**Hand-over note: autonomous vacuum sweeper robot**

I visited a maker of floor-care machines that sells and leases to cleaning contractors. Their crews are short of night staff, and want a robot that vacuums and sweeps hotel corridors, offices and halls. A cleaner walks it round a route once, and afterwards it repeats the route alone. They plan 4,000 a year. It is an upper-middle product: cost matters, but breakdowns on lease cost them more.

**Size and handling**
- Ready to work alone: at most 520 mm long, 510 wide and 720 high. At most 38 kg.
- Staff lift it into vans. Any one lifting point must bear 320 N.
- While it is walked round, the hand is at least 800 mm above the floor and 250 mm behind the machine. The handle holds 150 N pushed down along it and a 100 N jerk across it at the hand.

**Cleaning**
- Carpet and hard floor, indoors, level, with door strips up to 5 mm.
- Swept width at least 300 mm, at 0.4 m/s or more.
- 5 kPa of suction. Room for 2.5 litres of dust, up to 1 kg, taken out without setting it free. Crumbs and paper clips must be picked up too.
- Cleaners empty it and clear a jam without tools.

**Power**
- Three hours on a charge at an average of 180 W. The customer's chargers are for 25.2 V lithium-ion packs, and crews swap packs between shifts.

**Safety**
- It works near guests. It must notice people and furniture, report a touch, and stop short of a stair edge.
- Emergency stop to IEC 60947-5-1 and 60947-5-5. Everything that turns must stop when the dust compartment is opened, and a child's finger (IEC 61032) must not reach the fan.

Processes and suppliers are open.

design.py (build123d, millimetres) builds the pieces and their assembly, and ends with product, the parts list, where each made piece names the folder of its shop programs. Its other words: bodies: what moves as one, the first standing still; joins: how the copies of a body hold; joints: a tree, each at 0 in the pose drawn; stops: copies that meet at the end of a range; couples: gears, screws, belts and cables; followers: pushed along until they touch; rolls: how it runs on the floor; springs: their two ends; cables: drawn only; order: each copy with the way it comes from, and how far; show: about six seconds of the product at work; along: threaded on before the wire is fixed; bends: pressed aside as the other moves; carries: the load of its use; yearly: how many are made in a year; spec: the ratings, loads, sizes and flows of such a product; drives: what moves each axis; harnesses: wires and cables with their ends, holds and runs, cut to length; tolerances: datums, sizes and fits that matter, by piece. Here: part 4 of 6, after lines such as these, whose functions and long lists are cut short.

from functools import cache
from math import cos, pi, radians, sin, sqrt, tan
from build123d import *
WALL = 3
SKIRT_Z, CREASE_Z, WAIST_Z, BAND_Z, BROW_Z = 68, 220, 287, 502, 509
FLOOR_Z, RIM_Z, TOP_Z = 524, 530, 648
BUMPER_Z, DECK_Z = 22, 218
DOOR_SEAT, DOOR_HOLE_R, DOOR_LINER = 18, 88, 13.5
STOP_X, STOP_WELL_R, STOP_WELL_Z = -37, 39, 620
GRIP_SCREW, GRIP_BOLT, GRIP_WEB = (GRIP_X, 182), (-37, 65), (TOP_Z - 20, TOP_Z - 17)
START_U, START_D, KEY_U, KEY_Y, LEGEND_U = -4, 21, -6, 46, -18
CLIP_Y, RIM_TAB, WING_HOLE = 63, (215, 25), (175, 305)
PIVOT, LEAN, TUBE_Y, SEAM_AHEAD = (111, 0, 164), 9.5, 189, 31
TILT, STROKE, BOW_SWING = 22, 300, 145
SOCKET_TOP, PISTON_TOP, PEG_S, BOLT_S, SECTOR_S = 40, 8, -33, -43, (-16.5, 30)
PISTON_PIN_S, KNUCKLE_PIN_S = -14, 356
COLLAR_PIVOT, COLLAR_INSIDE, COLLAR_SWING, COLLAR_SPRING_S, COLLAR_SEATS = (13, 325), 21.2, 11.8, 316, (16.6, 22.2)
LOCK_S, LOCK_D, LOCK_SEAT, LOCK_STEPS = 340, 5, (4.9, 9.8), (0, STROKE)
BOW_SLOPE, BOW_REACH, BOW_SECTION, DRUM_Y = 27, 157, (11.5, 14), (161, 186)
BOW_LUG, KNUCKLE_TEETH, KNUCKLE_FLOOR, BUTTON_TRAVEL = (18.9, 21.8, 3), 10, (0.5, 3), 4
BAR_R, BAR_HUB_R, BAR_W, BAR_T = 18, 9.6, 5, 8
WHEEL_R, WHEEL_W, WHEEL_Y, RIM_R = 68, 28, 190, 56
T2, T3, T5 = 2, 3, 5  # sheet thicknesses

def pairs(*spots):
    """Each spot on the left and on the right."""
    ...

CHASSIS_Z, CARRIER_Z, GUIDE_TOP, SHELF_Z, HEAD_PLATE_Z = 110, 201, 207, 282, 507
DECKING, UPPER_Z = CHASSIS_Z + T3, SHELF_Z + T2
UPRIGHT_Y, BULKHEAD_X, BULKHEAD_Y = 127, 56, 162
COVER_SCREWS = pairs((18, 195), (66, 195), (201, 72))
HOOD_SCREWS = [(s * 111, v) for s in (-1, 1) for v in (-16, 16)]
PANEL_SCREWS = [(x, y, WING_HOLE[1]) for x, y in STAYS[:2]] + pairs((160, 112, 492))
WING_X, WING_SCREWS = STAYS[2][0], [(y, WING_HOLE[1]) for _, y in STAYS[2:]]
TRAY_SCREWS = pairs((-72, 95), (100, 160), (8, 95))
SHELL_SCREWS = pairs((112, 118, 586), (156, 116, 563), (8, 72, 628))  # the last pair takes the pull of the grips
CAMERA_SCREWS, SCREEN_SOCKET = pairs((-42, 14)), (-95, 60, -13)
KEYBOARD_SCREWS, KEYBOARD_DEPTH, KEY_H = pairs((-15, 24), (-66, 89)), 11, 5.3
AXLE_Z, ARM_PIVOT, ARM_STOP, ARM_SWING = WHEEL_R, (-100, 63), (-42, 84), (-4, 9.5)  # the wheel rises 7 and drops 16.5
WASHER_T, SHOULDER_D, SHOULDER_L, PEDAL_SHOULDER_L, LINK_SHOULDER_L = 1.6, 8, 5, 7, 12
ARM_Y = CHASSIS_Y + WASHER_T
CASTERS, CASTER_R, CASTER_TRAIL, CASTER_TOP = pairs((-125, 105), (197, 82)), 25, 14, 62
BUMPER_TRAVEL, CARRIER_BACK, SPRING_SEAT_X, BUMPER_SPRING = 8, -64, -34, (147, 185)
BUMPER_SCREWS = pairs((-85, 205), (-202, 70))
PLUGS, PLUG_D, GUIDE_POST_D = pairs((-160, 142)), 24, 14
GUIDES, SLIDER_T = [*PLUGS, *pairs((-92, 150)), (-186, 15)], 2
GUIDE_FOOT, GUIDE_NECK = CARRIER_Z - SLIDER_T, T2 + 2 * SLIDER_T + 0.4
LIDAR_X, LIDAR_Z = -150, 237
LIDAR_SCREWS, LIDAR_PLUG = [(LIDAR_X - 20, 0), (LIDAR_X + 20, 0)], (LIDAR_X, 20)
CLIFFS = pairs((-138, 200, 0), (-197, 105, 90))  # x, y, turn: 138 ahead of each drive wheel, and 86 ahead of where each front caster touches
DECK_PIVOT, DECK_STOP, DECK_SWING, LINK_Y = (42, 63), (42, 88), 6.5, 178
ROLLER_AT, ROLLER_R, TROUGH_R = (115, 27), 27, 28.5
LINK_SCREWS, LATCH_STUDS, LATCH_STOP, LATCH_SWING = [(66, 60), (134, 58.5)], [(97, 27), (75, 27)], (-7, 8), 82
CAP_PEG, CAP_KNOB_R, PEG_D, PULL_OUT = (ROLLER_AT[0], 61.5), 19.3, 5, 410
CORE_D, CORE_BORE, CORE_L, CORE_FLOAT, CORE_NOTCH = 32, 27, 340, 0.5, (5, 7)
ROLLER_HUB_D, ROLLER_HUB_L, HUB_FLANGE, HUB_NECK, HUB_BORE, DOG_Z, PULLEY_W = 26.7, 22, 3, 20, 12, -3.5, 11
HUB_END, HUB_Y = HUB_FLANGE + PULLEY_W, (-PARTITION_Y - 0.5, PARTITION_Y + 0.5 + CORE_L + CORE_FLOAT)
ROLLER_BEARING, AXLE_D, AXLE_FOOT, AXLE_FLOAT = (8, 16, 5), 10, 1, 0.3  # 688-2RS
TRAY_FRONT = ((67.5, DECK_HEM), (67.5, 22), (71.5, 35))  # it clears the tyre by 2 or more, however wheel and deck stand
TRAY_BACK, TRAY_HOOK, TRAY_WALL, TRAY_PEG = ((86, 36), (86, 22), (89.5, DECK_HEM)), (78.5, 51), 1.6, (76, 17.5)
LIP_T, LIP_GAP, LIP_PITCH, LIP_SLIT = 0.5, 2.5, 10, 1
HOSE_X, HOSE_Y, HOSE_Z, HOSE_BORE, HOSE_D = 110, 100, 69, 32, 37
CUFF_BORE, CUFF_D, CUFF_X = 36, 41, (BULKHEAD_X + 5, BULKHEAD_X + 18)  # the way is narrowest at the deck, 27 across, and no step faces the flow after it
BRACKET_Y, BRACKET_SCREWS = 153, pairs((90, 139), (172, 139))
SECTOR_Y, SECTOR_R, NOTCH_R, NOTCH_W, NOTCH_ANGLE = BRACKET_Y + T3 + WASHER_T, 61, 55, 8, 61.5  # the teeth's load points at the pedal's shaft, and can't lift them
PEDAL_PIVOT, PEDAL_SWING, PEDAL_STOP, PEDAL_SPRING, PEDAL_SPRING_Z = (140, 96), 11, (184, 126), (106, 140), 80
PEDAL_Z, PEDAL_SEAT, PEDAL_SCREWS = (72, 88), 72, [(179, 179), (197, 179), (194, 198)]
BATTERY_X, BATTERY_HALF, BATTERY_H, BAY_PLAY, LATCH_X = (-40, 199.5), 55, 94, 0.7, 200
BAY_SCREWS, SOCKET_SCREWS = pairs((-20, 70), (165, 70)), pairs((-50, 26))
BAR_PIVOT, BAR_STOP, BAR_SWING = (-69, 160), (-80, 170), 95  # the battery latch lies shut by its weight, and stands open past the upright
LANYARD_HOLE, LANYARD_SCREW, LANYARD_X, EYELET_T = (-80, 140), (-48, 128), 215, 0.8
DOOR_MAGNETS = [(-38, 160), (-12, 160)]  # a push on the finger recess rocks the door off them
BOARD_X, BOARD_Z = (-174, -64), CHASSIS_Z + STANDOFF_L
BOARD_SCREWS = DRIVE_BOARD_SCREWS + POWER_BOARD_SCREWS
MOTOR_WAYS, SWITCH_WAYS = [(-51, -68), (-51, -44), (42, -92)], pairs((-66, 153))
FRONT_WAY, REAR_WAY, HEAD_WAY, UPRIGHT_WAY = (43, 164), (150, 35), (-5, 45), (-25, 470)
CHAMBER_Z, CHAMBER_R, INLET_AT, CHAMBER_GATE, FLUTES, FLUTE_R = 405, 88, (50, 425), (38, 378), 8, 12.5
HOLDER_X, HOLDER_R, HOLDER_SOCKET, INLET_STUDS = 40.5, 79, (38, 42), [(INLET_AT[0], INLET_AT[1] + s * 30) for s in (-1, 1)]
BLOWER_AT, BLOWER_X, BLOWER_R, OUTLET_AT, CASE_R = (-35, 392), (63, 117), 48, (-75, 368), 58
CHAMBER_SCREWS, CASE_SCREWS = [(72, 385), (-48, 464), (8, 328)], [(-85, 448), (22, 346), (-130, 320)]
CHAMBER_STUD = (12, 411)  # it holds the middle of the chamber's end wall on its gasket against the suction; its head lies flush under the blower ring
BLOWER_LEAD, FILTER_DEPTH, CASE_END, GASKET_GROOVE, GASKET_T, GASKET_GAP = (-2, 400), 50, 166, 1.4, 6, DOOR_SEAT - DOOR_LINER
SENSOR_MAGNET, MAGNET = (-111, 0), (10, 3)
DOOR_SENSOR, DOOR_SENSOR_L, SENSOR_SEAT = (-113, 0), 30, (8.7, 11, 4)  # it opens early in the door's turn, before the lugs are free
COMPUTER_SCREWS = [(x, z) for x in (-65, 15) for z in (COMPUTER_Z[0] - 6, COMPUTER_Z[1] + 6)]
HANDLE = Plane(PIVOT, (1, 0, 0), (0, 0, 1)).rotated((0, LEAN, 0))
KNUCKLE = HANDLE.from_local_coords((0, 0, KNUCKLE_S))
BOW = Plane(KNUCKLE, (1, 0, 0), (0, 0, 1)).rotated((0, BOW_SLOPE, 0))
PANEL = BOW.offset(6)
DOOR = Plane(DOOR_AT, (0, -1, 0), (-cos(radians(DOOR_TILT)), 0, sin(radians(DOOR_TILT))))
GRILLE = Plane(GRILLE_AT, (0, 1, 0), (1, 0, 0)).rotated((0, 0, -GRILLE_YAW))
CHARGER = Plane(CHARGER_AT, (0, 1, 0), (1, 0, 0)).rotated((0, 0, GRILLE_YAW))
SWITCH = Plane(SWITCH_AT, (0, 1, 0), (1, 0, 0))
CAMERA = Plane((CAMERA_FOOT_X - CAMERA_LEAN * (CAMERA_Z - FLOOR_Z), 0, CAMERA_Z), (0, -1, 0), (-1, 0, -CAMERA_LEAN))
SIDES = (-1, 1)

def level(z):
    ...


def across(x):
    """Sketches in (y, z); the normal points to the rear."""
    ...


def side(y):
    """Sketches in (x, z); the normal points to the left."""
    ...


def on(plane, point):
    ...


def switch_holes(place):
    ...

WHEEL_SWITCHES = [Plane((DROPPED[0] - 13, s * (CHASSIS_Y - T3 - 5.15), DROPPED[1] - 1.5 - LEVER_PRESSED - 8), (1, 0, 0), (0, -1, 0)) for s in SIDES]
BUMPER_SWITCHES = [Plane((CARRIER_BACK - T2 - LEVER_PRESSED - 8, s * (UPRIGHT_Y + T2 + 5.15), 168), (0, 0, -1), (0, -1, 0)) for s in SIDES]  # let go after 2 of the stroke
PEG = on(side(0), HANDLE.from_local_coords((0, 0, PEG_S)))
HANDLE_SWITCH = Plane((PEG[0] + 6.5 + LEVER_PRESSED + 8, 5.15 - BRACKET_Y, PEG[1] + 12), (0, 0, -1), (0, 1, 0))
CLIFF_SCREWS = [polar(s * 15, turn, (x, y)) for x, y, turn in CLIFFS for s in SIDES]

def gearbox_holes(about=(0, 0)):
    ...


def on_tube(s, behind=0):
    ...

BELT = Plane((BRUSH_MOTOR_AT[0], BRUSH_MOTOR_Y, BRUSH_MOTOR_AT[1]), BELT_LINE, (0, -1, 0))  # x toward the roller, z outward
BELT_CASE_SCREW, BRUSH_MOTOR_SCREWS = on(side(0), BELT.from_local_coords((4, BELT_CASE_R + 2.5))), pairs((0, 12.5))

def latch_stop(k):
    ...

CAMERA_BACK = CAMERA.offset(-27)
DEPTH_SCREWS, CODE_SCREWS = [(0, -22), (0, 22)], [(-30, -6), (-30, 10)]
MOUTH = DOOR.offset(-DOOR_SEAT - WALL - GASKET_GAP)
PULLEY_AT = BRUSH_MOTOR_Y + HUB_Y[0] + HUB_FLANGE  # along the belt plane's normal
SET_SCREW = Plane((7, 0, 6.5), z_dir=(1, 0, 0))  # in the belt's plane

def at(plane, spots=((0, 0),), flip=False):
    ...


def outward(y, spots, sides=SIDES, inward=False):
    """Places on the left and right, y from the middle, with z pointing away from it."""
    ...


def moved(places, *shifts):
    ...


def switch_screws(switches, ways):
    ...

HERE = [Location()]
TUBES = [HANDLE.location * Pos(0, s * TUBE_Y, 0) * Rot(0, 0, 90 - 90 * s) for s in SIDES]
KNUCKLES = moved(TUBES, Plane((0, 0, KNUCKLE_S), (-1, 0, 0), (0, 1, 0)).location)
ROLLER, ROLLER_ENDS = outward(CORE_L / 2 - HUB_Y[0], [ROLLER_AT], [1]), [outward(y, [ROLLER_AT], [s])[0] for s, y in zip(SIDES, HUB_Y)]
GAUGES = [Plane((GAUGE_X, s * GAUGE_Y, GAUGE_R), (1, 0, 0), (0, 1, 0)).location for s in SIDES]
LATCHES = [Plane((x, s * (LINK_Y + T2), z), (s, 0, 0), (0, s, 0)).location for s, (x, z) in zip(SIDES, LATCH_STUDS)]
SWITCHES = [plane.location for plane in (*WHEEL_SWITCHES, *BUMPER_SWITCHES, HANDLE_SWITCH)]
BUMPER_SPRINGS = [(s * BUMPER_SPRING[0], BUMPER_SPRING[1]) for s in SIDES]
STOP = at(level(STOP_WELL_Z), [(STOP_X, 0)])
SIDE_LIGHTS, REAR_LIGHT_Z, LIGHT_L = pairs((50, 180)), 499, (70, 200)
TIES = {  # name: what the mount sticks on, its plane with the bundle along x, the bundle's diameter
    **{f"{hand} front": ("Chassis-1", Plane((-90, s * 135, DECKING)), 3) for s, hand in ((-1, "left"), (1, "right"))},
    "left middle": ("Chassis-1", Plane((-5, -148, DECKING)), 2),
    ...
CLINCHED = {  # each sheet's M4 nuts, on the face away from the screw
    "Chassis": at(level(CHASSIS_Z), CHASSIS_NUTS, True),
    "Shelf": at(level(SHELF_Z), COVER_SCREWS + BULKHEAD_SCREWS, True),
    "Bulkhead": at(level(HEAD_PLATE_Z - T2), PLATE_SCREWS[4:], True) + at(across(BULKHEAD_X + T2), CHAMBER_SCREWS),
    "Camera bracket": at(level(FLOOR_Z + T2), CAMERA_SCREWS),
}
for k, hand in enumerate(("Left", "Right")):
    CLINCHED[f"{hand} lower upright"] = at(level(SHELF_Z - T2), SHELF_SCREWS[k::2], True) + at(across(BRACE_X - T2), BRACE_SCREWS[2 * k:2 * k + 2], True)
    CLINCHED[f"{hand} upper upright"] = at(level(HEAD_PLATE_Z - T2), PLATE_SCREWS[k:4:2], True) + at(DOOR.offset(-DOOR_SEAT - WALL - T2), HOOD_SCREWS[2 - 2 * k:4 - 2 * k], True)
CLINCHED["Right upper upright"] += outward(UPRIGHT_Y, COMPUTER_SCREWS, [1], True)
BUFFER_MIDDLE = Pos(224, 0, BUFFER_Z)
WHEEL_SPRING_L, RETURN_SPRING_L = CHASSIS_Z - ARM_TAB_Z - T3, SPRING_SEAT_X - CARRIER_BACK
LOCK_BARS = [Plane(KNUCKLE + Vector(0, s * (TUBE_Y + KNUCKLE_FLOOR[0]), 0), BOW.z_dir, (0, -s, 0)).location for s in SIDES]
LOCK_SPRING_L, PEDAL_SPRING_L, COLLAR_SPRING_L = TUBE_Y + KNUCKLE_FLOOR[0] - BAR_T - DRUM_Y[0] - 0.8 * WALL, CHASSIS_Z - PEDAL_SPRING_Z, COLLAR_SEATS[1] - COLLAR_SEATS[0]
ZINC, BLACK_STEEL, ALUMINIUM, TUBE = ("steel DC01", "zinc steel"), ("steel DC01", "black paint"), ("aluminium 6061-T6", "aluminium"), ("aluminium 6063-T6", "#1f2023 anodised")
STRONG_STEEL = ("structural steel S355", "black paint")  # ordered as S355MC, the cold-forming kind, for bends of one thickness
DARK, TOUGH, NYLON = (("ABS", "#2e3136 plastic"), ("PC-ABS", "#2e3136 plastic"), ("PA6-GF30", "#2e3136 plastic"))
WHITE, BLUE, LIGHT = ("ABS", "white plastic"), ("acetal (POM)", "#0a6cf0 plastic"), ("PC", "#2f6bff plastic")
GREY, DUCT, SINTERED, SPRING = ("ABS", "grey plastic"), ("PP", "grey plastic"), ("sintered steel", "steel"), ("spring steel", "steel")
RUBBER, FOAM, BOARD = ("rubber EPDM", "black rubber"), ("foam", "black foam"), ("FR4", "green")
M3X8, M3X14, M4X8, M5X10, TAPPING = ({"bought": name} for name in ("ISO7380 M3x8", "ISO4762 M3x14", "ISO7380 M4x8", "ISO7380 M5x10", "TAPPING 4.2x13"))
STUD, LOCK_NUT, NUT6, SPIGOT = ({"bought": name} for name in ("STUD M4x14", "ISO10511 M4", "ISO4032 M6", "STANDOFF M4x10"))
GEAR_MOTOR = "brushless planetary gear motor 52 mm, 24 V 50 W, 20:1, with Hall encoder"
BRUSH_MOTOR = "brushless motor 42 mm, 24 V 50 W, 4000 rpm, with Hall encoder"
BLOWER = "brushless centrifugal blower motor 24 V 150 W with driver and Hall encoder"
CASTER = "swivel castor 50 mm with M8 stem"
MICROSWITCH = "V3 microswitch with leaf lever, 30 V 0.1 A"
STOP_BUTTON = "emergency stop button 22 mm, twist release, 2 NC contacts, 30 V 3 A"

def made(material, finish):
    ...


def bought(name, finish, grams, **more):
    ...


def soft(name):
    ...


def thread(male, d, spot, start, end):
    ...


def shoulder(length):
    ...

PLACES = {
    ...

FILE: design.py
    "Bearing screw, thread lock": moved(ROLLER_ENDS, *at(level(-ROLLER_HUB_L - AXLE_FLOAT), flip=True)),
    "Roller core": ROLLER,
    "Roller hub": ROLLER_ENDS,
    "Drive dog": moved(ROLLER_ENDS[:1], *at(across(CORE_D / 2 - 8.3), [(0, DOG_Z)])),
    "Bristle sleeve": ROLLER,
    "Roller bearing outer ring": moved(ROLLER_ENDS, -ROLLER_HUB_L, HUB_END - ROLLER_BEARING[2]),
    "Roller bearing inner ring": moved(ROLLER_ENDS, -ROLLER_HUB_L, HUB_END - ROLLER_BEARING[2]),
    "Roller pulley": moved(ROLLER_ENDS[:1], HUB_FLANGE),
    "Motor pulley": at(BELT),
    "Pulley set screw, thread lock": [BELT.location * SET_SCREW.location],
    "Belt": at(BELT.offset(PULLEY_AT)),
    "Belt case": HERE,
    "Belt case screw": outward(LINK_Y + T2, [BELT_CASE_SCREW], [-1]),
    "Brush motor": at(BELT),
    "Brush motor shaft": at(BELT),
    "Brush motor screw, thread lock": at(BELT.offset(WALL), BRUSH_MOTOR_SCREWS),
    "Debris tray": HERE,
    "Tray lip": at(across(TRAY_FRONT[0][0] - LIP_T)),
    "Tray end": HERE,
    "Tray handle": HERE,
    "Tray rail": HERE,
    "Tray latch": LATCHES,
    "Latch stud": moved(LATCHES, -T2),
    "Latch stop": [outward(LINK_Y, [latch_stop(k)], [s])[0] for k, s in enumerate(SIDES)],
    "Latch nut": moved(LATCHES, 6.6),
    "Latch washer": moved(LATCHES, 4.8),
    "Hose": HERE,
    "Hose clip": at(level(HOSE_Z + 6), [(HOSE_X, HOSE_Y)]),
    "Cuff clip": at(across(CUFF_X[0] + 1), [INLET_AT]),
    "Bag chamber": HERE,
    "Chamber screw": at(across(BULKHEAD_X - WALL), CHAMBER_SCREWS, True),
    "Chamber stud": at(across(BULKHEAD_X + T2), [CHAMBER_STUD], True),
    "Chamber nut": at(across(BULKHEAD_X - WALL), [CHAMBER_STUD], True),
    "Chamber gasket": at(across(BULKHEAD_X - GASKET_GROOVE), [BLOWER_AT]),
    "Inlet pipe": HERE,
    "Inlet nut": at(across(BULKHEAD_X + T2 + 2.5), INLET_STUDS),
    "Inlet gasket": at(across(BULKHEAD_X - WALL - GASKET_T), [INLET_AT]),
    "Bag holder": HERE,
    "Dust bag": HERE,
    "Prefilter": at(across(BULKHEAD_X - WALL - 10), [BLOWER_AT]),
    "Door gasket": at(MOUTH.offset(GASKET_GAP - GASKET_T)) + at(DOOR.offset(-DOOR_LINER - GASKET_T)),
    "Blower": at(across(BLOWER_X[0]), [BLOWER_AT]),
    "Impeller": at(across(BLOWER_X[0]), [BLOWER_AT]),
    "Blower ring": at(across(BLOWER_X[0]), [BLOWER_AT]) + at(across(BLOWER_X[1]), [BLOWER_AT], True),
    "Blower case": HERE,
    "Case gasket": HERE,
    "Case stud": at(across(BULKHEAD_X), CASE_SCREWS + INLET_STUDS),
    "Case nut": at(across(BULKHEAD_X + 8), CASE_SCREWS),
    "Filter well": at(GRILLE),
    "Filter gasket": at(GRILLE.offset(-FILTER_DEPTH)),
    "Fine filter": at(GRILLE),
    "Battery bay": HERE,
    "Bay screw": at(level(DECKING + T2), BAY_SCREWS),
    "Battery socket": HERE,
    "Socket screw": at(level(DECKING + 4), SOCKET_SCREWS),
    "Battery": HERE,
    "Battery latch": HERE,
    "Bar stop": at(across(LATCH_X - T2), [BAR_STOP]),
    "Bar washer": at(across(LATCH_X + T3), [BAR_PIVOT]),
    "Bar wave washer": at(across(LATCH_X + T3 + WASHER_T), [BAR_PIVOT]),
    "Bar pivot screw": at(across(LATCH_X), [BAR_PIVOT]),
    "Bar nut": at(across(LATCH_X - T2), [BAR_PIVOT], True),
    "Battery door": HERE,
    "Door magnet": at(across(LATCH_X + T3), DOOR_MAGNETS),
    "Lanyard eyelet": at(across(LANYARD_X), [LANYARD_SCREW], True),
    "Lanyard screw": at(across(LANYARD_X - EYELET_T), [LANYARD_SCREW], True),
    "Standoff": at(level(CHASSIS_Z), BOARD_SCREWS),
    "Drive board": at(level(BOARD_Z)),
    "Power board": at(level(BOARD_Z)),
    "Board screw": at(level(BOARD_Z + 1.6), BOARD_SCREWS),
    "Computer": HERE,
    "Computer screw": outward(UPRIGHT_Y + T2 + 3, COMPUTER_SCREWS, [1]),
    "Lidar": at(level(LIDAR_Z), [(LIDAR_X, 0)]),
    "Lidar screw": at(level(UPPER_Z), LIDAR_SCREWS),
    "Cliff sensor": [Pos(x, y, DECKING) * Rot(0, 0, turn) for x, y, turn in CLIFFS],
    "Cliff screw": at(level(DECKING + 2), CLIFF_SCREWS),
    "Microswitch": SWITCHES,
    "Switch lever": SWITCHES[:2],
    "Pressed switch lever": SWITCHES[2:],
    "Switch nut": outward(UPRIGHT_Y, [on(side(0), p) for p in switch_holes(BUMPER_SWITCHES[1])], inward=True),
    "Wheel switch screw": switch_screws(WHEEL_SWITCHES, (1, -1)),
    "Bumper switch screw": switch_screws(BUMPER_SWITCHES, SIDES),
    "Handle switch screw": switch_screws([HANDLE_SWITCH], [1]),
    "Guide post": at(level(DECKING), GUIDES),
    "Post screw, thread lock": at(level(CHASSIS_Z), GUIDES, True),
    "Guide bush": at(level(GUIDE_FOOT), GUIDES),
    "Slide washer": at(level(GUIDE_FOOT), GUIDES) + at(level(CARRIER_Z + T2), GUIDES),
    "Guide screw": at(level(GUIDE_TOP), GUIDES[2:]),
    "Deck screw": at(level(GUIDE_TOP + WALL), PLUGS),
    "Bumper carrier": HERE,
    "Bumper": HERE,
    "Bumper screw": at(level(CARRIER_Z), BUMPER_SCREWS, True),
    "Return spring": at(across(CARRIER_BACK), BUMPER_SPRINGS),
    "Fixed spigot": at(across(SPRING_SEAT_X + T2), BUMPER_SPRINGS, True) + at(level(DECKING), [PEDAL_SPRING], True),
    "Moving spigot": at(across(CARRIER_BACK - T2), BUMPER_SPRINGS) + at(level(PEDAL_SPRING_Z - T5), [PEDAL_SPRING]),
    "Lidar deck": HERE,
    "Deck plug": at(level(DECK_Z - 2), PLUGS),
    "Base cover": HERE,
    "Cover screw": at(level(WAIST_Z), COVER_SCREWS),
    "Rear buffer": [Location(), BUFFER_MIDDLE * Rot(0, -1.5, 0) * Rot(180, 0, 0) * BUFFER_MIDDLE.inverse()],
    "Hood": HERE,
    "Hood screw": at(DOOR.offset(-DOOR_SEAT), HOOD_SCREWS),
    "Bag door": at(DOOR),
    "Door liner": at(DOOR),
    "Door sensor": at(DOOR.offset(-DOOR_SEAT - WALL - 0.1), [DOOR_SENSOR], True),
    "Sensor clinch nut": at(DOOR.offset(-DOOR_SEAT - WALL - T2), [DOOR_SENSOR], True),
    "Sensor nut": at(DOOR.offset(-DOOR_SEAT - WALL - T2 - SENSOR_SEAT[2]), [DOOR_SENSOR], True),
    "Sensor magnet": at(DOOR.offset(1.5 - DOOR_LINER), [SENSOR_MAGNET]),
    "Rear panel": HERE,
    "Panel screw": [at(across(x - T2), [(y, z)], True)[0] for x, y, z in PANEL_SCREWS],
    "Stay screw": at(across(WING_X + WALL), WING_SCREWS),
    "Stay nut": at(across(WING_X - T2), WING_SCREWS, True),
    "Grille": at(GRILLE),
    "Main switch": at(SWITCH),
    "Charging socket": at(CHARGER),
    "Panel nut": at(SWITCH.offset(-WALL - 3)) + at(CHARGER.offset(-WALL - 3)),
    "Left light band": HERE,
    "Right light band": HERE,
    "Rear light band": HERE,
    "Side LED strip": at(level(HEAD_PLATE_Z), SIDE_LIGHTS, True),
    "Rear LED strip": at(across(PANEL_SCREWS[2][0]), [(0, REAR_LIGHT_Z)]),
    "Head tray": HERE,
    "Tray screw": at(level(HEAD_PLATE_Z), TRAY_SCREWS, True),
    "Head shell": HERE,
    "Shell screw": [at(level(z - WALL), [(x, y)], True)[0] for x, y, z in SHELL_SCREWS],
    "Left grip": HERE,
    "Right grip": HERE,
    "Grip screw": at(level(HEAD_PLATE_Z), pairs(GRIP_SCREW), True),
    "Grip bolt, nylon patch": at(level(HEAD_PLATE_Z - WASHER_T), pairs(GRIP_BOLT), True),
    "Grip washer": at(level(HEAD_PLATE_Z), pairs(GRIP_BOLT), True),
    "Grip plate": at(level(GRIP_WEB[1]), pairs(GRIP_BOLT)),
    "Camera window": HERE,
    "Camera ring": at(CAMERA),
    "Camera bracket": HERE,
    "Camera foot screw": at(level(FLOOR_Z - WALL), CAMERA_SCREWS, True),
    "Depth camera": at(CAMERA_BACK),
    "Code camera": at(CAMERA_BACK),
    "Camera screw": at(CAMERA_BACK.offset(-T2), DEPTH_SCREWS + CODE_SCREWS, True),
    "Stop switch": STOP,
    "Stop button": STOP,
    "Stop nut": moved(STOP, -WALL - 5),
    "Screen bezel": at(PANEL),
    "Display": at(PANEL),
    "Keypad": at(PANEL),
    "Start ring": at(PANEL, [(START_U, 0)]),
    "Display board": at(PANEL.offset(-KEYBOARD_DEPTH - 1.6)),
    "Display board screw": at(PANEL.offset(-KEYBOARD_DEPTH - 1.6), KEYBOARD_SCREWS, True),
    "Bow rest": [Pos(0, s * CLIP_Y, 0) for s in SIDES],
    "Left handle bracket": HERE,
    "Right handle bracket": HERE,
    "Bracket screw": at(level(DECKING + T3), BRACKET_SCREWS),
    "Tube socket": TUBES,
    "Lock sector": [Pos(0, -SECTOR_Y, 0), Pos(0, SECTOR_Y + T5, 0)],
    "Sector screw, thread lock": outward(SECTOR_Y, [on_tube(s) for s in SECTOR_S], inward=True),
    "Tilt washer": outward(BRACKET_Y + T3, [PIVOT[::2], PEG]),
    "Tilt pivot screw": outward(SECTOR_Y, [PIVOT[::2]], inward=True),
    "Tilt stop screw": outward(SECTOR_Y, [PEG], inward=True),
    "Socket bolt": moved(TUBES, *at(across(18), [(0, BOLT_S)])),
    "Socket nut": moved(TUBES, *at(across(-18), [(0, BOLT_S)], True)),
    "Outer tube": TUBES,
    "Inner tube": TUBES,
    "Tube piston": TUBES,
    "Piston pin": moved(TUBES, *at(side(13), [(0, PISTON_PIN_S)])),
    "Sleeve": TUBES,
    "Collar": TUBES,
    "Lock pin": moved(TUBES, *at(side(COLLAR_INSIDE - 0.4), [(0, LOCK_S)])),
    "Collar pivot pin": moved(TUBES, *at(across(-20), [COLLAR_PIVOT])),
    "Collar spring": moved(TUBES, *at(side(COLLAR_SEATS[1]), [(0, COLLAR_SPRING_S)])),
    "Knuckle": KNUCKLES,
    "Knuckle pin": moved(TUBES, *at(side(11), [(0, KNUCKLE_PIN_S)])),
    "Bow half": at(BOW) + at(BOW, flip=True),
    "Lock bar": LOCK_BARS,
    "Lock spring": moved(LOCK_BARS, BAR_T),
    "Knuckle bolt": moved(KNUCKLES, Pos(0, 0, DRUM_Y[0] - TUBE_Y) * Rot(180, 0, 0)),
    "Disc springs": moved(KNUCKLES, KNUCKLE_FLOOR[1]),
    "Knuckle nut": moved(KNUCKLES, KNUCKLE_FLOOR[1] + 2),
    "Knuckle cap": KNUCKLES,
    "Pedal lever": HERE,
    "Left pawl": HERE,
    "Pedal shaft": moved(outward(0, [PEDAL_PIVOT], [1]), Rot(0, 0, 90)),
    "Pawl washer": outward(SECTOR_Y + T5, [PEDAL_PIVOT]),
    "Pawl screw, thread lock": outward(SECTOR_Y + T5 + 1.2, [PEDAL_PIVOT]),
    "Pedal spring": at(level(PEDAL_SPRING_Z), [PEDAL_SPRING]),
    "Pedal washer": outward(BRACKET_Y + T3, [PEDAL_STOP], [1]),
    "Pedal stop screw": outward(BRACKET_Y + T3, [PEDAL_STOP], [1]),
    "Pedal nut": outward(BRACKET_Y, [PEDAL_STOP], [1], True),
    "Pedal": HERE,
    "Pedal screw": at(level(PEDAL_SEAT - T5), PEDAL_SCREWS, True),
    "Motor grommet": at(level(CHASSIS_Z), MOTOR_WAYS),
    "Front grommet": at(level(SHELF_Z), [FRONT_WAY]),
    "Rear grommet": at(level(SHELF_Z), [REAR_WAY]),
    "Head grommet": at(level(FLOOR_Z - WALL), [HEAD_WAY]),
    "Upright grommet": outward(UPRIGHT_Y, [UPRIGHT_WAY], [1]),
    "Grommet": at(level(CHASSIS_Z), SWITCH_WAYS),
    "Case grommet": at(across(CASE_END - WALL), [BLOWER_LEAD]),
    "Tie mount": [plane.location for _, plane, _ in TIES.values()],
}

PIECES = {
    "Chassis": made(*STRONG_STEEL),
    "Left lower upright": made(*BLACK_STEEL),
    "Right lower upright": made(*BLACK_STEEL),
    "Frame brace": made(*BLACK_STEEL),
    "Left upper upright": made(*ZINC),
    "Right upper upright": made(*ZINC),
    "Shelf": made(*BLACK_STEEL),
    "Bulkhead": made(*ZINC),
    "Head plate": made(*ZINC),
    "Panel stay": made(*ZINC),
    "Clinch nut": {"bought": "CLINCH M4"},
    "Foot screw": M4X8,
    "Brace screw": M4X8,
    "Shelf screw": M4X8,
    "Bulkhead screw": M4X8,
    "Stay pin": {"bought": "STUD M4x8"},
    "Plate screw": M4X8,
    "Caster post": made(*ALUMINIUM),
    "Caster screw, thread lock": {"bought": "ISO7380 M8x16"},
    "Caster stem": bought(CASTER, "zinc steel", 35, threads=[thread(True, 8, (0, 0), CASTER_TOP, CASTER_TOP + 13)]),
    "Caster fork": bought(CASTER, "black paint", 60),
    "Caster wheel": bought(CASTER, "dark grey plastic", 45),
    "Left wheel arm": made(*STRONG_STEEL),
    "Right wheel arm": made(*STRONG_STEEL),
    "Arm washer": bought("self-adhesive nylon washer 8.4 x 16 x 1.6", "white plastic", 0.3, material="PA6"),
    "Arm pivot screw": shoulder(SHOULDER_L),
    "Arm stop screw": shoulder(SHOULDER_L),
    "Arm pad screw": shoulder(SHOULDER_L),
    "Arm nut": NUT6,
    "Drop pin": {"bought": "ISO4762 M3x16"},  # with thread lock
    "Peg screw": TAPPING,
    "Spring peg": made(*NYLON),
    "Wheel spring": made(*SPRING),
    "Gear motor": bought(GEAR_MOTOR, "aluminium", 1100, threads=[thread(False, 4, p, 0, -10) for p in gearbox_holes()]),
    "Gear motor output": bought(GEAR_MOTOR, "steel", 30),
    "Bearing housing": made(*ALUMINIUM),
    "Housing screw, thread lock": {"bought": "ISO4762 M4x16"},
    "Wheel bearing outer ring": {"bought": "BEARING 6001-2RS"},
    "Wheel bearing inner ring": {"bought": "BEARING 6001-2RS"},
    "Outer spacer": made(*ALUMINIUM),
    "Inner spacer": made(*ALUMINIUM),
    "Wheel shaft": made("stainless steel 303", "stainless steel"),
    "Hub insert": made(*SINTERED),
    "Wheel hub": made(*NYLON),
    "Tyre": made("rubber NBR", "black rubber"),
    "Hub washer": bought("extra large washer ISO 7094 M5", "zinc steel", 3.6),
    "Hub screw, thread lock": M5X10,
    "Wheel cap": made("acetal (POM)", DARK[1]),
    "Brush housing": made(*DARK),
    "Left deck link": made(*BLACK_STEEL),
    "Right deck link": made(*BLACK_STEEL),
    "Link screw": TAPPING,
    "Long link screw": {"bought": "TAPPING 4.2x32"},
    "Deck pivot screw": shoulder(LINK_SHOULDER_L),
    "Deck stop screw": shoulder(LINK_SHOULDER_L),
    "Deck nut": NUT6,
    "Skirt": made(*RUBBER),
    "Skirt clamp": made(*BLACK_STEEL),
    "Skirt screw, nylon patch": M3X8,
    "Gauge bracket": made(*BLACK_STEEL),
    "Gauge screw": TAPPING,
    "Gauge wheel": bought("nylon wheel 32 x 11.5, plain bore 8.2", "black plastic", 9, material="PA6"),
    "Gauge axle": shoulder(LINK_SHOULDER_L),
    "Gauge washer": {"bought": "ISO7089 M6"},
    "Gauge nut": NUT6,
    "End skirt": made(*RUBBER),
    "Roller cap": made(*NYLON),
    "Roller axle": made("stainless steel 303", "stainless steel"),
    "Axle screw, thread lock": M5X10,
    "Bearing screw, thread lock": M5X10,
    "Roller core": made(*ALUMINIUM),
    "Roller hub": made(*ALUMINIUM),
    "Drive dog": {"bought": "ISO2338 3x8"},
    "Bristle sleeve": bought("tufted nylon brush sleeve 54 x 340, bore 32", "#5a2a2a plastic", 110, material="nylon bristles"),
    "Roller bearing outer ring": {"bought": "BEARING 688-2RS"},

    "Roller bearing inner ring": {"bought": "BEARING 688-2RS"},
    "Roller pulley": bought("GT2 pulley, 48 teeth, bore 20, no flanges", "aluminium", 11),
    "Motor pulley": bought("GT2 pulley, 16 teeth, bore 5, 20 long", "aluminium", 6, threads=[{"male": False, "d": 3, "pitch": 0.5, "from": list(SET_SCREW.origin), "to": list(SET_SCREW.offset(-5).origin)}]),
    "Pulley set screw, thread lock": {"bought": "ISO4026 M3x5"},
    "Belt": bought("toothed belt GT2, 2 mm pitch, 184 x 9", "black rubber", 3, material="rubber"),
    "Belt case": made(*NYLON),
    "Belt case screw": TAPPING,
    "Brush motor": bought(BRUSH_MOTOR, "black paint", 470, threads=[thread(False, 3, p, 0, -7) for p in BRUSH_MOTOR_SCREWS]),
    "Brush motor shaft": bought(BRUSH_MOTOR, "steel", 5.5),
    "Brush motor screw, thread lock": M3X8,
    "Debris tray": made(*GREY),
    "Tray lip": made(*RUBBER),
    "Tray end": made(*GREY),
    "Tray handle": made(*GREY),
    "Tray rail": made(*GREY),
    "Tray latch": made(*BLUE),
    "Latch stud": {"bought": "STUD M4x15"},
    "Latch stop": {"bought": "STUD M4x8"},
    "Latch nut": LOCK_NUT,
    "Latch washer": bought("wave spring washer 8 x 5, crest to crest, 2.8 free, 30 N at 1.8", "steel", 0.1, material="spring steel"),
    "Hose": bought("polyurethane stretch hose, bore 32, with cuffs of bore 32 and 36", "grey rubber", 120, material="TPU", flexible=True),
    "Hose clip": bought("spring band hose clip 37", "zinc steel", 9, material="spring steel", flexible=True),
    "Cuff clip": bought("spring band hose clip 41", "zinc steel", 10, material="spring steel", flexible=True),
    "Bag chamber": made(*DUCT),
    "Chamber screw": M4X8,
    "Chamber stud": STUD,
    "Chamber nut": LOCK_NUT,
    "Chamber gasket": made(*FOAM),
    "Inlet pipe": made(*DUCT),
    "Inlet nut": LOCK_NUT,
    "Inlet gasket": made(*FOAM),
    "Bag holder": made(*DUCT),
    "Dust bag": bought("paper dust bag, 4 litres, with card collar", "#d9cfb8 paint", 40, material="paper", flexible=True),
    "Prefilter": made(*FOAM),
    "Door gasket": made(*FOAM),
    "Blower": bought(BLOWER, "zinc steel", 650),
    "Impeller": bought(BLOWER, "aluminium", 90),
    "Blower ring": made(*RUBBER),
    "Blower case": made("PP V0", "grey plastic"),
    "Case gasket": made(*FOAM),
    "Case stud": STUD,
    "Case nut": LOCK_NUT,
    "Filter well": made("PP V0", "grey plastic"),
    "Filter gasket": made(*FOAM),
    "Fine filter": bought("pleated HEPA filter cartridge 100 x 40", "dark grey plastic", 70),
    "Battery bay": made(*ZINC),
    "Bay screw": M4X8,
    "Battery socket": bought("blind-mating battery socket 40 A", "black plastic", 40),
    "Socket screw": {"bought": "ISO7380 M4x12"},
    "Battery": bought("lithium-ion battery pack 25.2 V 23.7 Ah with protection and thermistor", "black plastic", 4500),
    "Battery latch": made(*ZINC),
    "Bar stop": {"bought": "STUD M4x8"},
    "Bar washer": {"bought": "NYLON M8"},
    "Bar wave washer": bought("wave spring washer 12.5 x 8.3 x 0.2, 1.0 free, 25 N at 0.4", "steel", 0.1, material="spring steel"),
    "Bar pivot screw": shoulder(SHOULDER_L),
    "Bar nut": NUT6,
    "Battery door": made(*DARK),
    "Door magnet": {"bought": "MAGNET 10x3"},
    "Lanyard eyelet": bought("crimp eyelet M4 for 1.5 mm cord", "zinc steel", 0.4),
    "Lanyard screw": TAPPING,
    "Standoff": {"bought": "STANDOFF M3x14"},
    "Drive board": made(*BOARD),
    "Power board": made(*BOARD),
    "Board screw": M3X8,
    "Computer": bought("navigation computer 12 V 15 W with LTE modem, aerial and speaker", "black plastic", 650),
    "Computer screw": M4X8,
    "Lidar": bought("planar lidar scanner 5 V 2 W, sealed", "black plastic", 200, threads=[thread(False, 3, (x - LIDAR_X, y), SHELF_Z - LIDAR_Z, SHELF_Z - LIDAR_Z - 8) for x, y in LIDAR_SCREWS]),
    "Lidar screw": M3X8,
    "Cliff sensor": bought("infrared cliff sensor 5 V 12 mA", "black plastic", 6),
    "Cliff screw": M3X8,
    "Microswitch": bought(MICROSWITCH, "black plastic", 7),
    "Switch lever": bought(MICROSWITCH, "stainless steel", 0.2, material="stainless spring steel 301", flexible=True),
    "Pressed switch lever": bought(MICROSWITCH, "stainless steel", 0.2, material="stainless spring steel 301", flexible=True),
    "Switch nut": {"bought": "CLINCH M3"},
    "Wheel switch screw": M3X14,
    "Bumper switch screw": M3X14,
    "Handle switch screw": M3X14,
    "Guide post": made(*ALUMINIUM),
    "Post screw, thread lock": {"bought": "ISO7380 M4x12"},
    "Guide bush": made("brass C360", "brass"),
    "Slide washer": bought("PTFE washer 8.4 x 24 x 2", "white plastic", 1.7, material="PTFE"),
    "Guide screw": {"bought": "ISO4762 M4x16"},
    "Deck screw": {"bought": "ISO4762 M4x20"},
    "Bumper carrier": made(*BLACK_STEEL),
    "Bumper": made(*TOUGH),
    "Bumper screw": TAPPING,
    "Return spring": made(*SPRING),
    "Fixed spigot": SPIGOT,
    "Moving spigot": SPIGOT,
    "Lidar deck": made("ABS", "#17181b plastic"),
    "Deck plug": made("rubber EPDM", "dark grey rubber"),
    "Base cover": made(*DARK),
    "Cover screw": M4X8,
    "Rear buffer": made("rubber EPDM", "dark grey rubber"),
    "Hood": made(*WHITE),
    "Hood screw": M4X8,
    "Bag door": made(*WHITE),
    "Door liner": made(*WHITE),
    "Door sensor": bought("reed switch in a threaded brass barrel M6 x 30, normally open, 30 V 0.5 A", "brass", 6, threads=[thread(True, 6, (0, 0), 0, DOOR_SENSOR_L)]),
    "Sensor clinch nut": {"bought": "CLINCH M6"},
    "Sensor nut": NUT6,
    "Sensor magnet": {"bought": "MAGNET 10x3"},
    "Rear panel": made(*WHITE),
    "Panel screw": TAPPING,
    "Stay screw": {"bought": "ISO4762 M4x12"},
    "Stay nut": LOCK_NUT,
    "Grille": made(*WHITE),
    "Main switch": bought("latching push switch 16 mm, 36 V 3 A", "#14532d plastic", 14, threads=[thread(True, 16, (0, 0), 0, -12)]),
    "Charging socket": bought("charging socket 16 mm, 2 poles, 30 V 7 A", "light grey plastic", 16, threads=[thread(True, 16, (0, 0), 0, -12)]),
    "Panel nut": bought("panel nut M16x1", "nickel", 3, threads=[thread(False, 16, (0, 0), 0, 3)]),
    "Left light band": made(*LIGHT),
    "Right light band": made(*LIGHT),
    "Rear light band": made(*LIGHT),
    "Side LED strip": bought("side-emitting blue LED strip 12 V 0.7 W, self-adhesive", "white plastic", 2),
    "Rear LED strip": bought("blue LED strip 12 V 1 W, self-adhesive", "white plastic", 4),
    "Head tray": made(*TOUGH),
    "Tray screw": TAPPING,
    "Head shell": made(*TOUGH),
    "Shell screw": TAPPING,
    "Left grip": made(*NYLON),
    "Right grip": made(*NYLON),
    "Grip screw": {"bought": "TAPPING 4.2x38"},
    "Grip bolt, nylon patch": {"bought": "ISO4762 M6x130"},
    "Grip washer": bought("large washer ISO 7093 M6", "zinc steel", 2.8),
    "Grip plate": made("structural steel S355", "zinc steel"),
    "Camera window": made("PC", "#1d1f24 plastic"),
    "Camera ring": made("ABS", "#a9adb3 plastic"),
    "Camera bracket": made(*BLACK_STEEL),
    "Camera foot screw": M4X8,
    "Depth camera": bought("depth camera, USB, 5 V 3 W", "black plastic", 75, threads=[thread(False, 3, p, 0, 8) for p in DEPTH_SCREWS]),
    "Code camera": bought("infrared code-reading camera, 850 nm, with its own illuminator, USB, 5 V 1 W", "black plastic", 20, threads=[thread(False, 3, p, 0, 8) for p in CODE_SCREWS]),
    "Camera screw": M3X8,
    "Stop switch": bought(STOP_BUTTON, "yellow plastic", 40, threads=[thread(True, 22, (0, 0), 0, -14)]),
    "Stop button": bought(STOP_BUTTON, "#d8341f plastic", 12),
    "Stop nut": bought("panel nut M22x1", "black plastic", 3, threads=[thread(False, 22, (0, 0), 0, 5)]),
    "Screen bezel": made("PC-ABS", "#222326 plastic"),
    "Display": bought("7 inch touch display, USB-C, 5 V 3 W", "#9fd0f5 plastic", 180, material="glass"),
    "Keypad": made("rubber EPDM", "#2c3f94 rubber"),
    "Start ring": made("ABS", "#c4c8ce plastic"),
    "Display board": made(*BOARD),
    "Display board screw": {"bought": "TAPPING 2.9x9.5"},
    "Bow rest": made("rubber EPDM", "#2b4a78 rubber"),
    "Left handle bracket": made(*STRONG_STEEL),
    "Right handle bracket": made(*STRONG_STEEL),
    "Bracket screw": M4X8,
    "Tube socket": made(ALUMINIUM[0], TUBE[1]),
    "Lock sector": made(*STRONG_STEEL),
    "Sector screw, thread lock": {"bought": "ISO7380 M6x16"},
    "Tilt washer": {"bought": "NYLON M8"},
    "Tilt pivot screw": shoulder(SHOULDER_L),
    "Tilt stop screw": shoulder(SHOULDER_L),
    "Socket bolt": {"bought": "ISO4762 M4x45"},
    "Socket nut": {"bought": "ISO10511 M4"},
    "Outer tube": made(*TUBE),
    "Inner tube": made(*TUBE),
    "Tube piston": made("acetal (POM)", "white plastic"),
    "Piston pin": {"bought": "ISO2338 3x26"},
    "Sleeve": made(*NYLON),
    "Collar": made(*BLUE),
    "Lock pin": made("stainless steel 303", "stainless steel"),
    "Collar pivot pin": {"bought": "ISO2338 3x40"},
    "Collar spring": made(*SPRING),
    "Knuckle": made(*NYLON),
    "Knuckle pin": {"bought": "ISO2338 3x22"},
    "Bow half": made(*NYLON),
    "Lock bar": made(*SINTERED),
    "Lock spring": made(*SPRING),
    "Knuckle bolt": {"bought": "ISO4762 M5x40"},
    "Disc springs": bought("disc spring stack, four DIN 2093 B 10 in series, 2.8 free, 200 N", "steel", 0.8, material="spring steel"),
    "Knuckle nut": {"bought": "ISO7040 M5"},
    "Knuckle cap": made(*BLUE),
    "Pedal lever": made(*STRONG_STEEL),
    "Left pawl": made(*STRONG_STEEL),
    "Pedal shaft": made("free-cutting steel 11SMnPb30", "zinc steel"),
    "Pawl washer": bought("large washer ISO 7093 M5", "zinc steel", 1.5),
    "Pawl screw, thread lock": M5X10,
    "Pedal spring": made(*SPRING),
    "Pedal washer": {"bought": "NYLON M8"},
    "Pedal stop screw": shoulder(PEDAL_SHOULDER_L),
    "Pedal nut": NUT6,
    "Pedal": made("PA6-GF30", BLUE[1]),
    "Pedal screw": {"bought": "TAPPING 4.2x16"},
    "Motor grommet": soft("slit strain-relief grommet 16 x 3, bore 5.5"),
    "Front grommet": soft("slit strain-relief grommet 16 x 2, bore 5"),
    "Rear grommet": soft("slit strain-relief grommet 22 x 2, bore 7.5"),
    "Head grommet": soft("slit strain-relief grommet 22 x 3, bore 9"),
    "Upright grommet": soft("slit strain-relief grommet 22 x 2, bore 9"),
    "Grommet": soft("rubber grommet 10 x 3, bore 6"),
    "Case grommet": soft("sealing membrane grommet 10 x 3, bore 4"),
    "Tie mount": bought("self-adhesive cable tie mount 13 x 13", "white plastic", 0.4),
}


def every(*pieces):
    return [f"{piece}-{k + 1}" for piece in pieces for k in range(len(PLACES[piece]))]


def half(k, *pieces):
    """The copies on the left (k = 1) or on the right (k = 2)."""
    return [copy for piece in pieces for n in [len(PLACES[piece]) // 2] for copy in every(piece)[(k - 1) * n:k * n]]


def joined(how, first, second):
    """Joins copies pair by pair, or all of the first to a single second."""
    return [[a, b, how] for a, b in zip(first, second * len(first) if len(second) == 1 else second)]


NUT_SHEETS = [sheet for sheet, places in CLINCHED.items() for _ in places]
HANDS = ((1, -1, "left"), (2, 1, "right"))
UP, DOWN, FRONT, REAR, LEFT, RIGHT = (0, 0, 1), (0, 0, -1), (-1, 0, 0), (1, 0, 0), (0, -1, 0), (0, 1, 0)
STUB = ("Roller axle", "Axle screw, thread lock", "Bearing screw, thread lock", "Roller bearing inner ring", "End skirt")

BODIES = {
    "frame": ["Chassis-1"],  # with the battery, and the bag door and grille on their bayonets, which all come off by hand
    "battery door": every("Battery door", "Door magnet", "Lanyard eyelet", "Lanyard screw"),
    "battery latch": ["Battery latch-1"],
    "deck": every("Brush housing", "Tray rail", "Left deck link", "Right deck link", "Link screw", "Long link screw", "Skirt", "Belt", "Belt case", "Belt case screw", "Brush motor",
                  "Brush motor screw, thread lock", "Latch stud", "Latch stop", "Latch washer", "Latch nut", "Skirt clamp", "Skirt screw, nylon patch",
                  "Gauge bracket", "Gauge screw", "Gauge axle", "Gauge washer", "Gauge nut") + half(1, *STUB),
    "tray": every("Debris tray", "Tray end", "Tray handle", "Tray lip"),
    "roller cap": ["Roller cap-1", *half(2, *STUB)],
    "idler": half(2, "Roller hub", "Roller bearing outer ring"),
    "brush": every("Roller core", "Bristle sleeve"),
    "roller": half(1, "Roller hub", "Roller bearing outer ring") + every("Roller pulley", "Drive dog"),
    "brush rotor": every("Brush motor shaft", "Motor pulley", "Pulley set screw, thread lock"),
    "impeller": ["Impeller-1"],
    "bumper": every("Bumper carrier", "Bumper", "Bumper screw") + every("Moving spigot")[:2],
    "pedal": every("Pedal lever", "Pedal shaft", "Left pawl", "Pawl washer", "Pawl screw, thread lock", "Pedal", "Pedal screw") + ["Moving spigot-3"],
    "handle": every("Tube socket", "Lock sector", "Sector screw, thread lock", "Outer tube", "Tilt washer", "Tilt pivot screw", "Tilt stop screw", "Socket bolt", "Socket nut", "Sleeve", "Collar pivot pin", "Collar spring"),
    "inner tubes": every("Inner tube", "Tube piston", "Piston pin", "Knuckle", "Knuckle pin", "Knuckle bolt", "Disc springs", "Knuckle nut"),
    "bow": every("Bow half", "Lock spring"),
    "stop button": ["Stop button-1"],
}
JOINS = [  # gaskets, plugs, buffers, arm washers, LED strips and tie mounts hold by their adhesive backs, not by liquid glue
    *joined("press", every("Clinch nut"), [f"{sheet}-1" for sheet in NUT_SHEETS]),  # nuts, standoffs, spigots, studs and stay pins are self-clinching: the sheet flows into their grooves
    *joined("press", every("Standoff"), ["Chassis-1"]),
    *joined("press", every("Fixed spigot"), every("Left lower upright", "Right lower upright", "Chassis")),
    *joined("press", every("Moving spigot"), every("Bumper carrier", "Bumper carrier", "Pedal lever")),
    *joined("press", every("Case stud", "Chamber stud"), ["Bulkhead-1"]), *joined("press", every("Stay pin"), ["Shelf-1"]), ["Bar stop-1", "Battery bay-1", "press"], ["Sensor clinch nut-1", "Right upper upright-1", "press"],
    *joined("press", every("Latch stud", "Latch stop"), every("Left deck link", "Right deck link") * 2),
    ["Drive dog-1", "Roller hub-1", "press"],
    *joined("press", every("Roller bearing outer ring"), sorted(every("Roller hub") * 2)),
    ["Roller pulley-1", "Roller hub-1", "glue"], ["Bristle sleeve-1", "Roller core-1", "glue"],  # the pulley with retaining compound
    ["Tray rail-1", "Brush housing-1", "glue"], *joined("glue", every("End skirt"), every("Belt case", "Roller cap")),
    *joined("glue", every("Tray end", "Tray handle", "Tray lip"), ["Debris tray-1"]),  # ABS to ABS by solvent cement
    *joined("clamp", every("Hose clip", "Cuff clip"), ["Hose-1"]), ["Hose-1", "Inlet pipe-1", "press"],  # both cuffs are pushed on by hand, and the clips hold them
    ["Dust bag-1", "Bag holder-1", "press"],  # a rubber diaphragm in the card collar grips the inlet, and pulls off by hand
    ["Door gasket-1", "Hood-1", "glue"], ["Door gasket-2", "Door liner-1", "glue"], ["Door liner-1", "Bag door-1", "weld"], ["Filter gasket-1", "Fine filter-1", "glue"],
    ["Filter well-1", "Blower case-1", "weld"], ["Prefilter-1", "Bag chamber-1", "press"],  # the foam is cut 2 larger than its ring
    *joined("glue", every("Door magnet"), ["Battery door-1"]), ["Sensor magnet-1", "Door liner-1", "glue"],
    *joined("glue", every("Deck plug"), ["Lidar deck-1"]),
    *joined("glue", every("Arm washer"), ["Chassis-1"]),
    *joined("glue", every("Rear buffer"), ["Base cover-1"]), *joined("glue", every("Chamber gasket", "Case gasket"), ["Bulkhead-1"]), ["Rear light band-1", "Rear panel-1", "glue"],
    *joined("glue", every("Left light band", "Right light band"), ["Hood-1"]),
    *joined("glue", every("Side LED strip", "Rear LED strip"), ["Head plate-1"]),
    *joined("glue", every("Camera window", "Screen bezel", "Bow rest"), ["Head shell-1"]),
    *joined("glue", every("Display", "Keypad", "Start ring"), ["Screen bezel-1"]),
    ["Camera ring-1", "Camera window-1", "glue"], ["Bow half-1", "Bow half-2", "weld"],
    *joined("glue", every("Tie mount"), [base for base, _, _ in TIES.values()]),
    *joined("overmould", every("Tyre", "Wheel hub"), every("Wheel hub", "Hub insert")),
    *joined("snap", every("Wheel cap", "Knuckle cap"), every("Wheel hub", "Knuckle")),
    *joined("glue", every("Grip plate"), every("Left grip", "Right grip")),
    *joined("glue", every("Sleeve"), every("Outer tube")),
    *joined("press", every("Lock pin", "Collar pivot pin"), every("Collar", "Sleeve")),
    *joined("press", every("Piston pin"), every("Inner tube")),
    *joined("press", every("Knuckle pin"), every("Inner tube")),
]


def joint(name, kind, base, moves, place, axis=RIGHT, **more):
    return {"name": name, "type": kind, "on": base, "moves": moves, "at": list(place), "axis": list(axis), **more}


def xz(spot, y=0):
    return [spot[0], y, spot[1]]


def on_both(name, value):
    return {f"{hand} {name}": value for _, _, hand in HANDS}


def spring(copy, first, second, length):
    """A coil spring from its foot on the first body to its end on the second."""
    piece, k = copy.rsplit("-", 1)
    foot = Plane(PLACES[piece][int(k) - 1])
    return {"copy": copy, "from": [first, list(foot.origin)], "to": [second, list(foot.offset(length).origin)]}


def stops(name, ends, *between):
    return [{"joint": name, "at": end, "between": list(between)} for end in ends]


JOINTS = [
    joint("deck float", "hinge", "frame", "deck", xz(DECK_PIVOT), range=[-DECK_SWING, DECK_SWING], holds_by="load"),  # the gauge wheels rest on the floor; the deck sinks to its stop only over a dip or when lifted
    joint("brush motor", "hinge", "deck", "brush rotor", BELT.origin, LEFT),
    joint("roller", "hinge", "deck", "roller", xz(ROLLER_AT), LEFT),
    joint("tray", "slide", "deck", "tray", xz(TRAY_HOOK), LEFT, range=[0, PULL_OUT], comes_out=True, after={"left latch": LATCH_SWING}, holds_by=["Tray latch-1", "Tray handle-1"]),
    joint("roller cap", "slide", "deck", "roller cap", xz(ROLLER_AT, LINK_Y), range=[0, PULL_OUT], comes_out=True, after={"right latch": LATCH_SWING}, holds_by=["Tray latch-2", "Roller cap-1"]),
    joint("idler", "hinge", "roller cap", "idler", xz(ROLLER_AT, HUB_Y[1]), LEFT),
    joint("brush", "slide", "roller", "brush", xz(ROLLER_AT, -HUB_Y[0]), range=[0, PULL_OUT], comes_out=True, after={"right latch": LATCH_SWING, "roller cap": PULL_OUT}),
    joint("fan", "hinge", "frame", "impeller", (BLOWER_X[0] + 30, *BLOWER_AT), REAR),
    joint("battery door", "slide", "frame", "battery door", (LATCH_X + T3, *DOOR_MAGNETS[0]), REAR, range=[0, 40], loose=True),  # it sticks by its magnets, and hangs on its lanyard when off
    joint("battery latch", "hinge", "frame", "battery latch", (LATCH_X + T3 / 2, *BAR_PIVOT), REAR, range=[0, BAR_SWING], after={"battery door": 40}, holds_by=["Bar washer-1", "Battery latch-1"]),
    joint("bumper", "slide", "frame", "bumper", (PLUGS[0][0], 0, CARRIER_Z), REAR, range=[0, BUMPER_TRAVEL]),  # a hit on a corner also swings it 1.6 degrees
    joint("pedal", "hinge", "frame", "pedal", xz(PEDAL_PIVOT), range=[0, PEDAL_SWING]),
    joint("handle tilt", "hinge", "frame", "handle", PIVOT, range=[0, TILT], after={"pedal": PEDAL_SWING, "handle slide": STROKE}, holds_by=["Pedal lever-1", "Lock sector-2"]),
    joint("handle slide", "slide", "handle", "inner tubes", PIVOT, HANDLE.z_dir, range=[0, STROKE], holds_by=["Lock pin-1", "Inner tube-1"]),
    joint("bow", "hinge", "inner tubes", "bow", KNUCKLE, range=[0, BOW_SWING], after=on_both("bow button", BUTTON_TRAVEL), holds_by=["Lock bar-1", "Knuckle-1"]),  # it locks every 36 degrees
    joint("stop button", "slide", "frame", "stop button", (STOP_X, 0, STOP_WELL_Z), DOWN, range=[0, 4], holds_by=["Stop switch-1", "Stop button-1"]),  # it latches down, and a twist lets it up
]
STOPS = [
    *stops("deck float", (-DECK_SWING, DECK_SWING), "Left deck link-1", "Deck stop screw-1"),
    *stops("tray", [0], "Tray end-1", "Right deck link-1"),
    *stops("roller cap", [0], "Roller cap-1", "Right deck link-1"),
    *stops("brush", [0], "Roller core-1", "Roller hub-1"),
    *stops("battery latch", (0, BAR_SWING), "Battery latch-1", "Bar stop-1"),
    *stops("bumper", (0, BUMPER_TRAVEL), "Bumper carrier-1", "Guide bush-1"),
    *stops("pedal", [0], "Pedal lever-1", "Lock sector-2"),
    *stops("pedal", [PEDAL_SWING], "Pedal lever-1", "Pedal stop screw-1"),
    *stops("handle tilt", (0, TILT), "Tilt stop screw-1", "Left handle bracket-1"),
    *stops("handle slide", [0], "Knuckle-1", "Sleeve-1"),
    *stops("handle slide", [STROKE], "Tube piston-1", "Sleeve-1"),
    *stops("bow", [0], "Bow half-2", "Knuckle-1"),
    *stops("bow", [BOW_SWING], "Bow half-1", "Knuckle-1"),
    *stops("stop button", [4], "Stop button-1", "Stop switch-1"),
]
SPRINGS, FOLLOWERS = [spring("Pedal spring-1", "pedal", "frame", PEDAL_SPRING_L)], []
DRIVES = [  # the wheels brake through their motors; nothing holds them when the robot is off, so that it can be pushed
    {"joint": "brush motor", "by": ["Brush motor-1", "Brush motor shaft-1"], "rated": 0.1, "peak": 0.25, "speed": 21600, "brake": False},
    {"joint": "fan", "by": ["Blower-1", "Impeller-1"], "rated": 0.06, "peak": 0.09, "speed": 120000, "brake": False},
]
for k, s, hand in HANDS:
    arm = f"{hand.title()} wheel arm-1"
    BODIES[f"{hand} wheel arm"] = [arm, f"Spring peg-{k}", f"Peg screw-{k}", *half(k, "Drop pin", "Gear motor", "Bearing housing", "Housing screw, thread lock", "Wheel bearing outer ring", "Outer spacer")]
    BODIES[f"{hand} wheel"] = half(k, "Wheel shaft", "Gear motor output", "Wheel bearing inner ring", "Inner spacer", "Hub insert", "Wheel hub", "Tyre", "Hub washer", "Hub screw, thread lock", "Wheel cap")
    BODIES |= {f"{hand} latch": [f"Tray latch-{k}"], f"{hand} gauge wheel": [f"Gauge wheel-{k}"]}
    JOINS += [*joined("press", half(k, "Switch nut"), [f"{hand.title()} lower upright-1"]),
              [f"Gear motor output-{k}", f"Wheel shaft-{k}", "glue"],
              *joined("press", half(k, "Wheel bearing outer ring"), [f"Bearing housing-{k}"]),  # an H7 push fit, shut in by the housing's lip and the arm
              *joined("press", half(k, "Wheel bearing inner ring"), [f"Wheel shaft-{k}"])]
    JOINTS += [joint(f"{hand} suspension", "hinge", "frame", f"{hand} wheel arm", xz(ARM_PIVOT, s * (ARM_Y + 1)), range=list(ARM_SWING)),
               joint(f"{hand} latch", "hinge", "deck", f"{hand} latch", xz(LATCH_STUDS[k - 1], s * (LINK_Y + 4)), (0, -s, 0), range=[0, LATCH_SWING], holds_by=[f"Latch washer-{k}", f"Tray latch-{k}"]),
               joint(f"{hand} gauge wheel", "hinge", "deck", f"{hand} gauge wheel", GAUGES[k - 1].position, LEFT),
               joint(f"{hand} wheel", "hinge", f"{hand} wheel arm", f"{hand} wheel", (0, s * WHEEL_Y, AXLE_Z), LEFT)]
    STOPS += stops(f"{hand} suspension", ARM_SWING, arm, f"Arm stop screw-{k}")
    STOPS += stops(f"{hand} latch", (0, LATCH_SWING), f"Tray latch-{k}", f"Latch stop-{k}")
    SPRINGS += [spring(f"Wheel spring-{k}", f"{hand} wheel arm", "frame", WHEEL_SPRING_L), spring(f"Return spring-{k}", "bumper", "frame", RETURN_SPRING_L),
                spring(f"Collar spring-{k}", f"{hand} collar", "handle", COLLAR_SPRING_L), spring(f"Lock spring-{k}", f"{hand} lock bar", "bow", LOCK_SPRING_L)]
    DRIVES += [{"joint": f"{hand} wheel", "by": half(k, "Gear motor", "Gear motor output"), "rated": 2, "peak": 6, "speed": 420, "brake": False}]
    BODIES |= {f"{hand} collar": half(k, "Collar", "Lock pin"), f"{hand} bow button": [f"Knuckle cap-{k}"], f"{hand} lock bar": [f"Lock bar-{k}"]}
    JOINTS += [joint(f"{hand} collar", "hinge", "handle", f"{hand} collar", (TUBES[k - 1] * Pos(0, *COLLAR_PIVOT)).position, HANDLE.x_dir * -s, range=[0, COLLAR_SWING]),
               joint(f"{hand} bow button", "slide", "inner tubes", f"{hand} bow button", KNUCKLES[k - 1].position, (0, -s, 0), range=[0, BUTTON_TRAVEL]),
               joint(f"{hand} lock bar", "slide", "bow", f"{hand} lock bar", KNUCKLES[k - 1].position, (0, -s, 0), range=[0, BUTTON_TRAVEL])]
    FOLLOWERS += [{"joint": f"{hand} lock bar", "between": half(k, "Lock bar", "Knuckle cap"), "toward": -1},
                  {"joint": f"{hand} collar", "between": half(k, "Lock pin", "Inner tube"), "toward": -1}]
    STOPS += stops(f"{hand} collar", [0], *half(k, "Collar", "Inner tube")) + stops(f"{hand} collar", [COLLAR_SWING], *half(k, "Collar", "Sleeve"))
    STOPS += stops(f"{hand} bow button", (0, BUTTON_TRAVEL), *half(k, "Knuckle cap", "Knuckle"))
for k, (x, y) in enumerate(CASTERS, 1):
    BODIES |= {f"caster fork {k}": [f"Caster fork-{k}"], f"caster wheel {k}": [f"Caster wheel-{k}"]}
    JOINTS += [joint(f"caster swivel {k}", "hinge", "frame", f"caster fork {k}", (x, y, CASTER_TOP - 7), UP),
               joint(f"caster wheel {k}", "hinge", f"caster fork {k}", f"caster wheel {k}", (x - CASTER_TRAIL, y, CASTER_R), LEFT)]


# ---- Order of assembly
def put(what, way=None, travel=40, **more):
    """One step: a group, one copy, all copies of a piece, or a list of copies."""
    copies = every(what) if isinstance(what, str) and what in PLACES else [what] if isinstance(what, str) else what
    return {"put": copies, **({"from": list(way), "travel": travel} if way is not None else {}), **more}


def tie(name):
    _, plane, d = TIES[name]
    return {"tie": every("Tie mount")[list(TIES).index(name)], "at": list(plane.offset(4.5 + d / 2).origin), "along": list(plane.x_dir)}


def mounts(base):
    ties = [(copy, plane) for copy, (name, plane, _) in zip(every("Tie mount"), TIES.values()) if name == f"{base}-1"]
    return put([copy for copy, _ in ties], ties[0][1].z_dir)


def clinch(sheet):
    """The steps that press a sheet's nuts in, face by face."""
    faces = {}
    for copy, owner, place in zip(every("Clinch nut"), NUT_SHEETS, PLACES["Clinch nut"]):
        if owner == sheet:
            faces.setdefault(tuple(round(v, 5) for v in Plane(place).z_dir), []).append(copy)
    return [put(sheet), *(put(nuts, way, 25) for way, nuts in faces.items())]


def group(name, *steps):
    return {"group": name, "steps": list(steps)}


def wheel_unit(k, s, hand):
    out, inside = (0, s, 0), (0, -s, 0)
    bearings = [[f"Wheel bearing {which} ring-{n}" for which in ("outer", "inner")] for n in (2 * k, 2 * k - 1)]
    return [
        group(f"{hand} wheel unit", put(f"Bearing housing-{k}"), put(bearings[0], inside), put(half(k, "Outer spacer", "Inner spacer"), inside), put(bearings[1], inside),
              put(f"Wheel shaft-{k}", inside), put(f"{hand.title()} wheel arm", inside), put(half(k, "Gear motor", "Gear motor output"), inside), put(half(k, "Housing screw, thread lock"), out),
              put(f"Spring peg-{k}", UP, 70), put(f"Peg screw-{k}", DOWN), put(f"Wheel spring-{k}", UP, 70)),
        put(half(k, "Arm washer"), out), put(f"@{hand} wheel unit", DOWN, 110), put(half(k, "Arm pivot screw", "Arm pad screw", "Arm stop screw"), out),
        put(half(k, "Arm nut"), inside, 6.5), put(f"Drop pin-{k}", out),
    ]
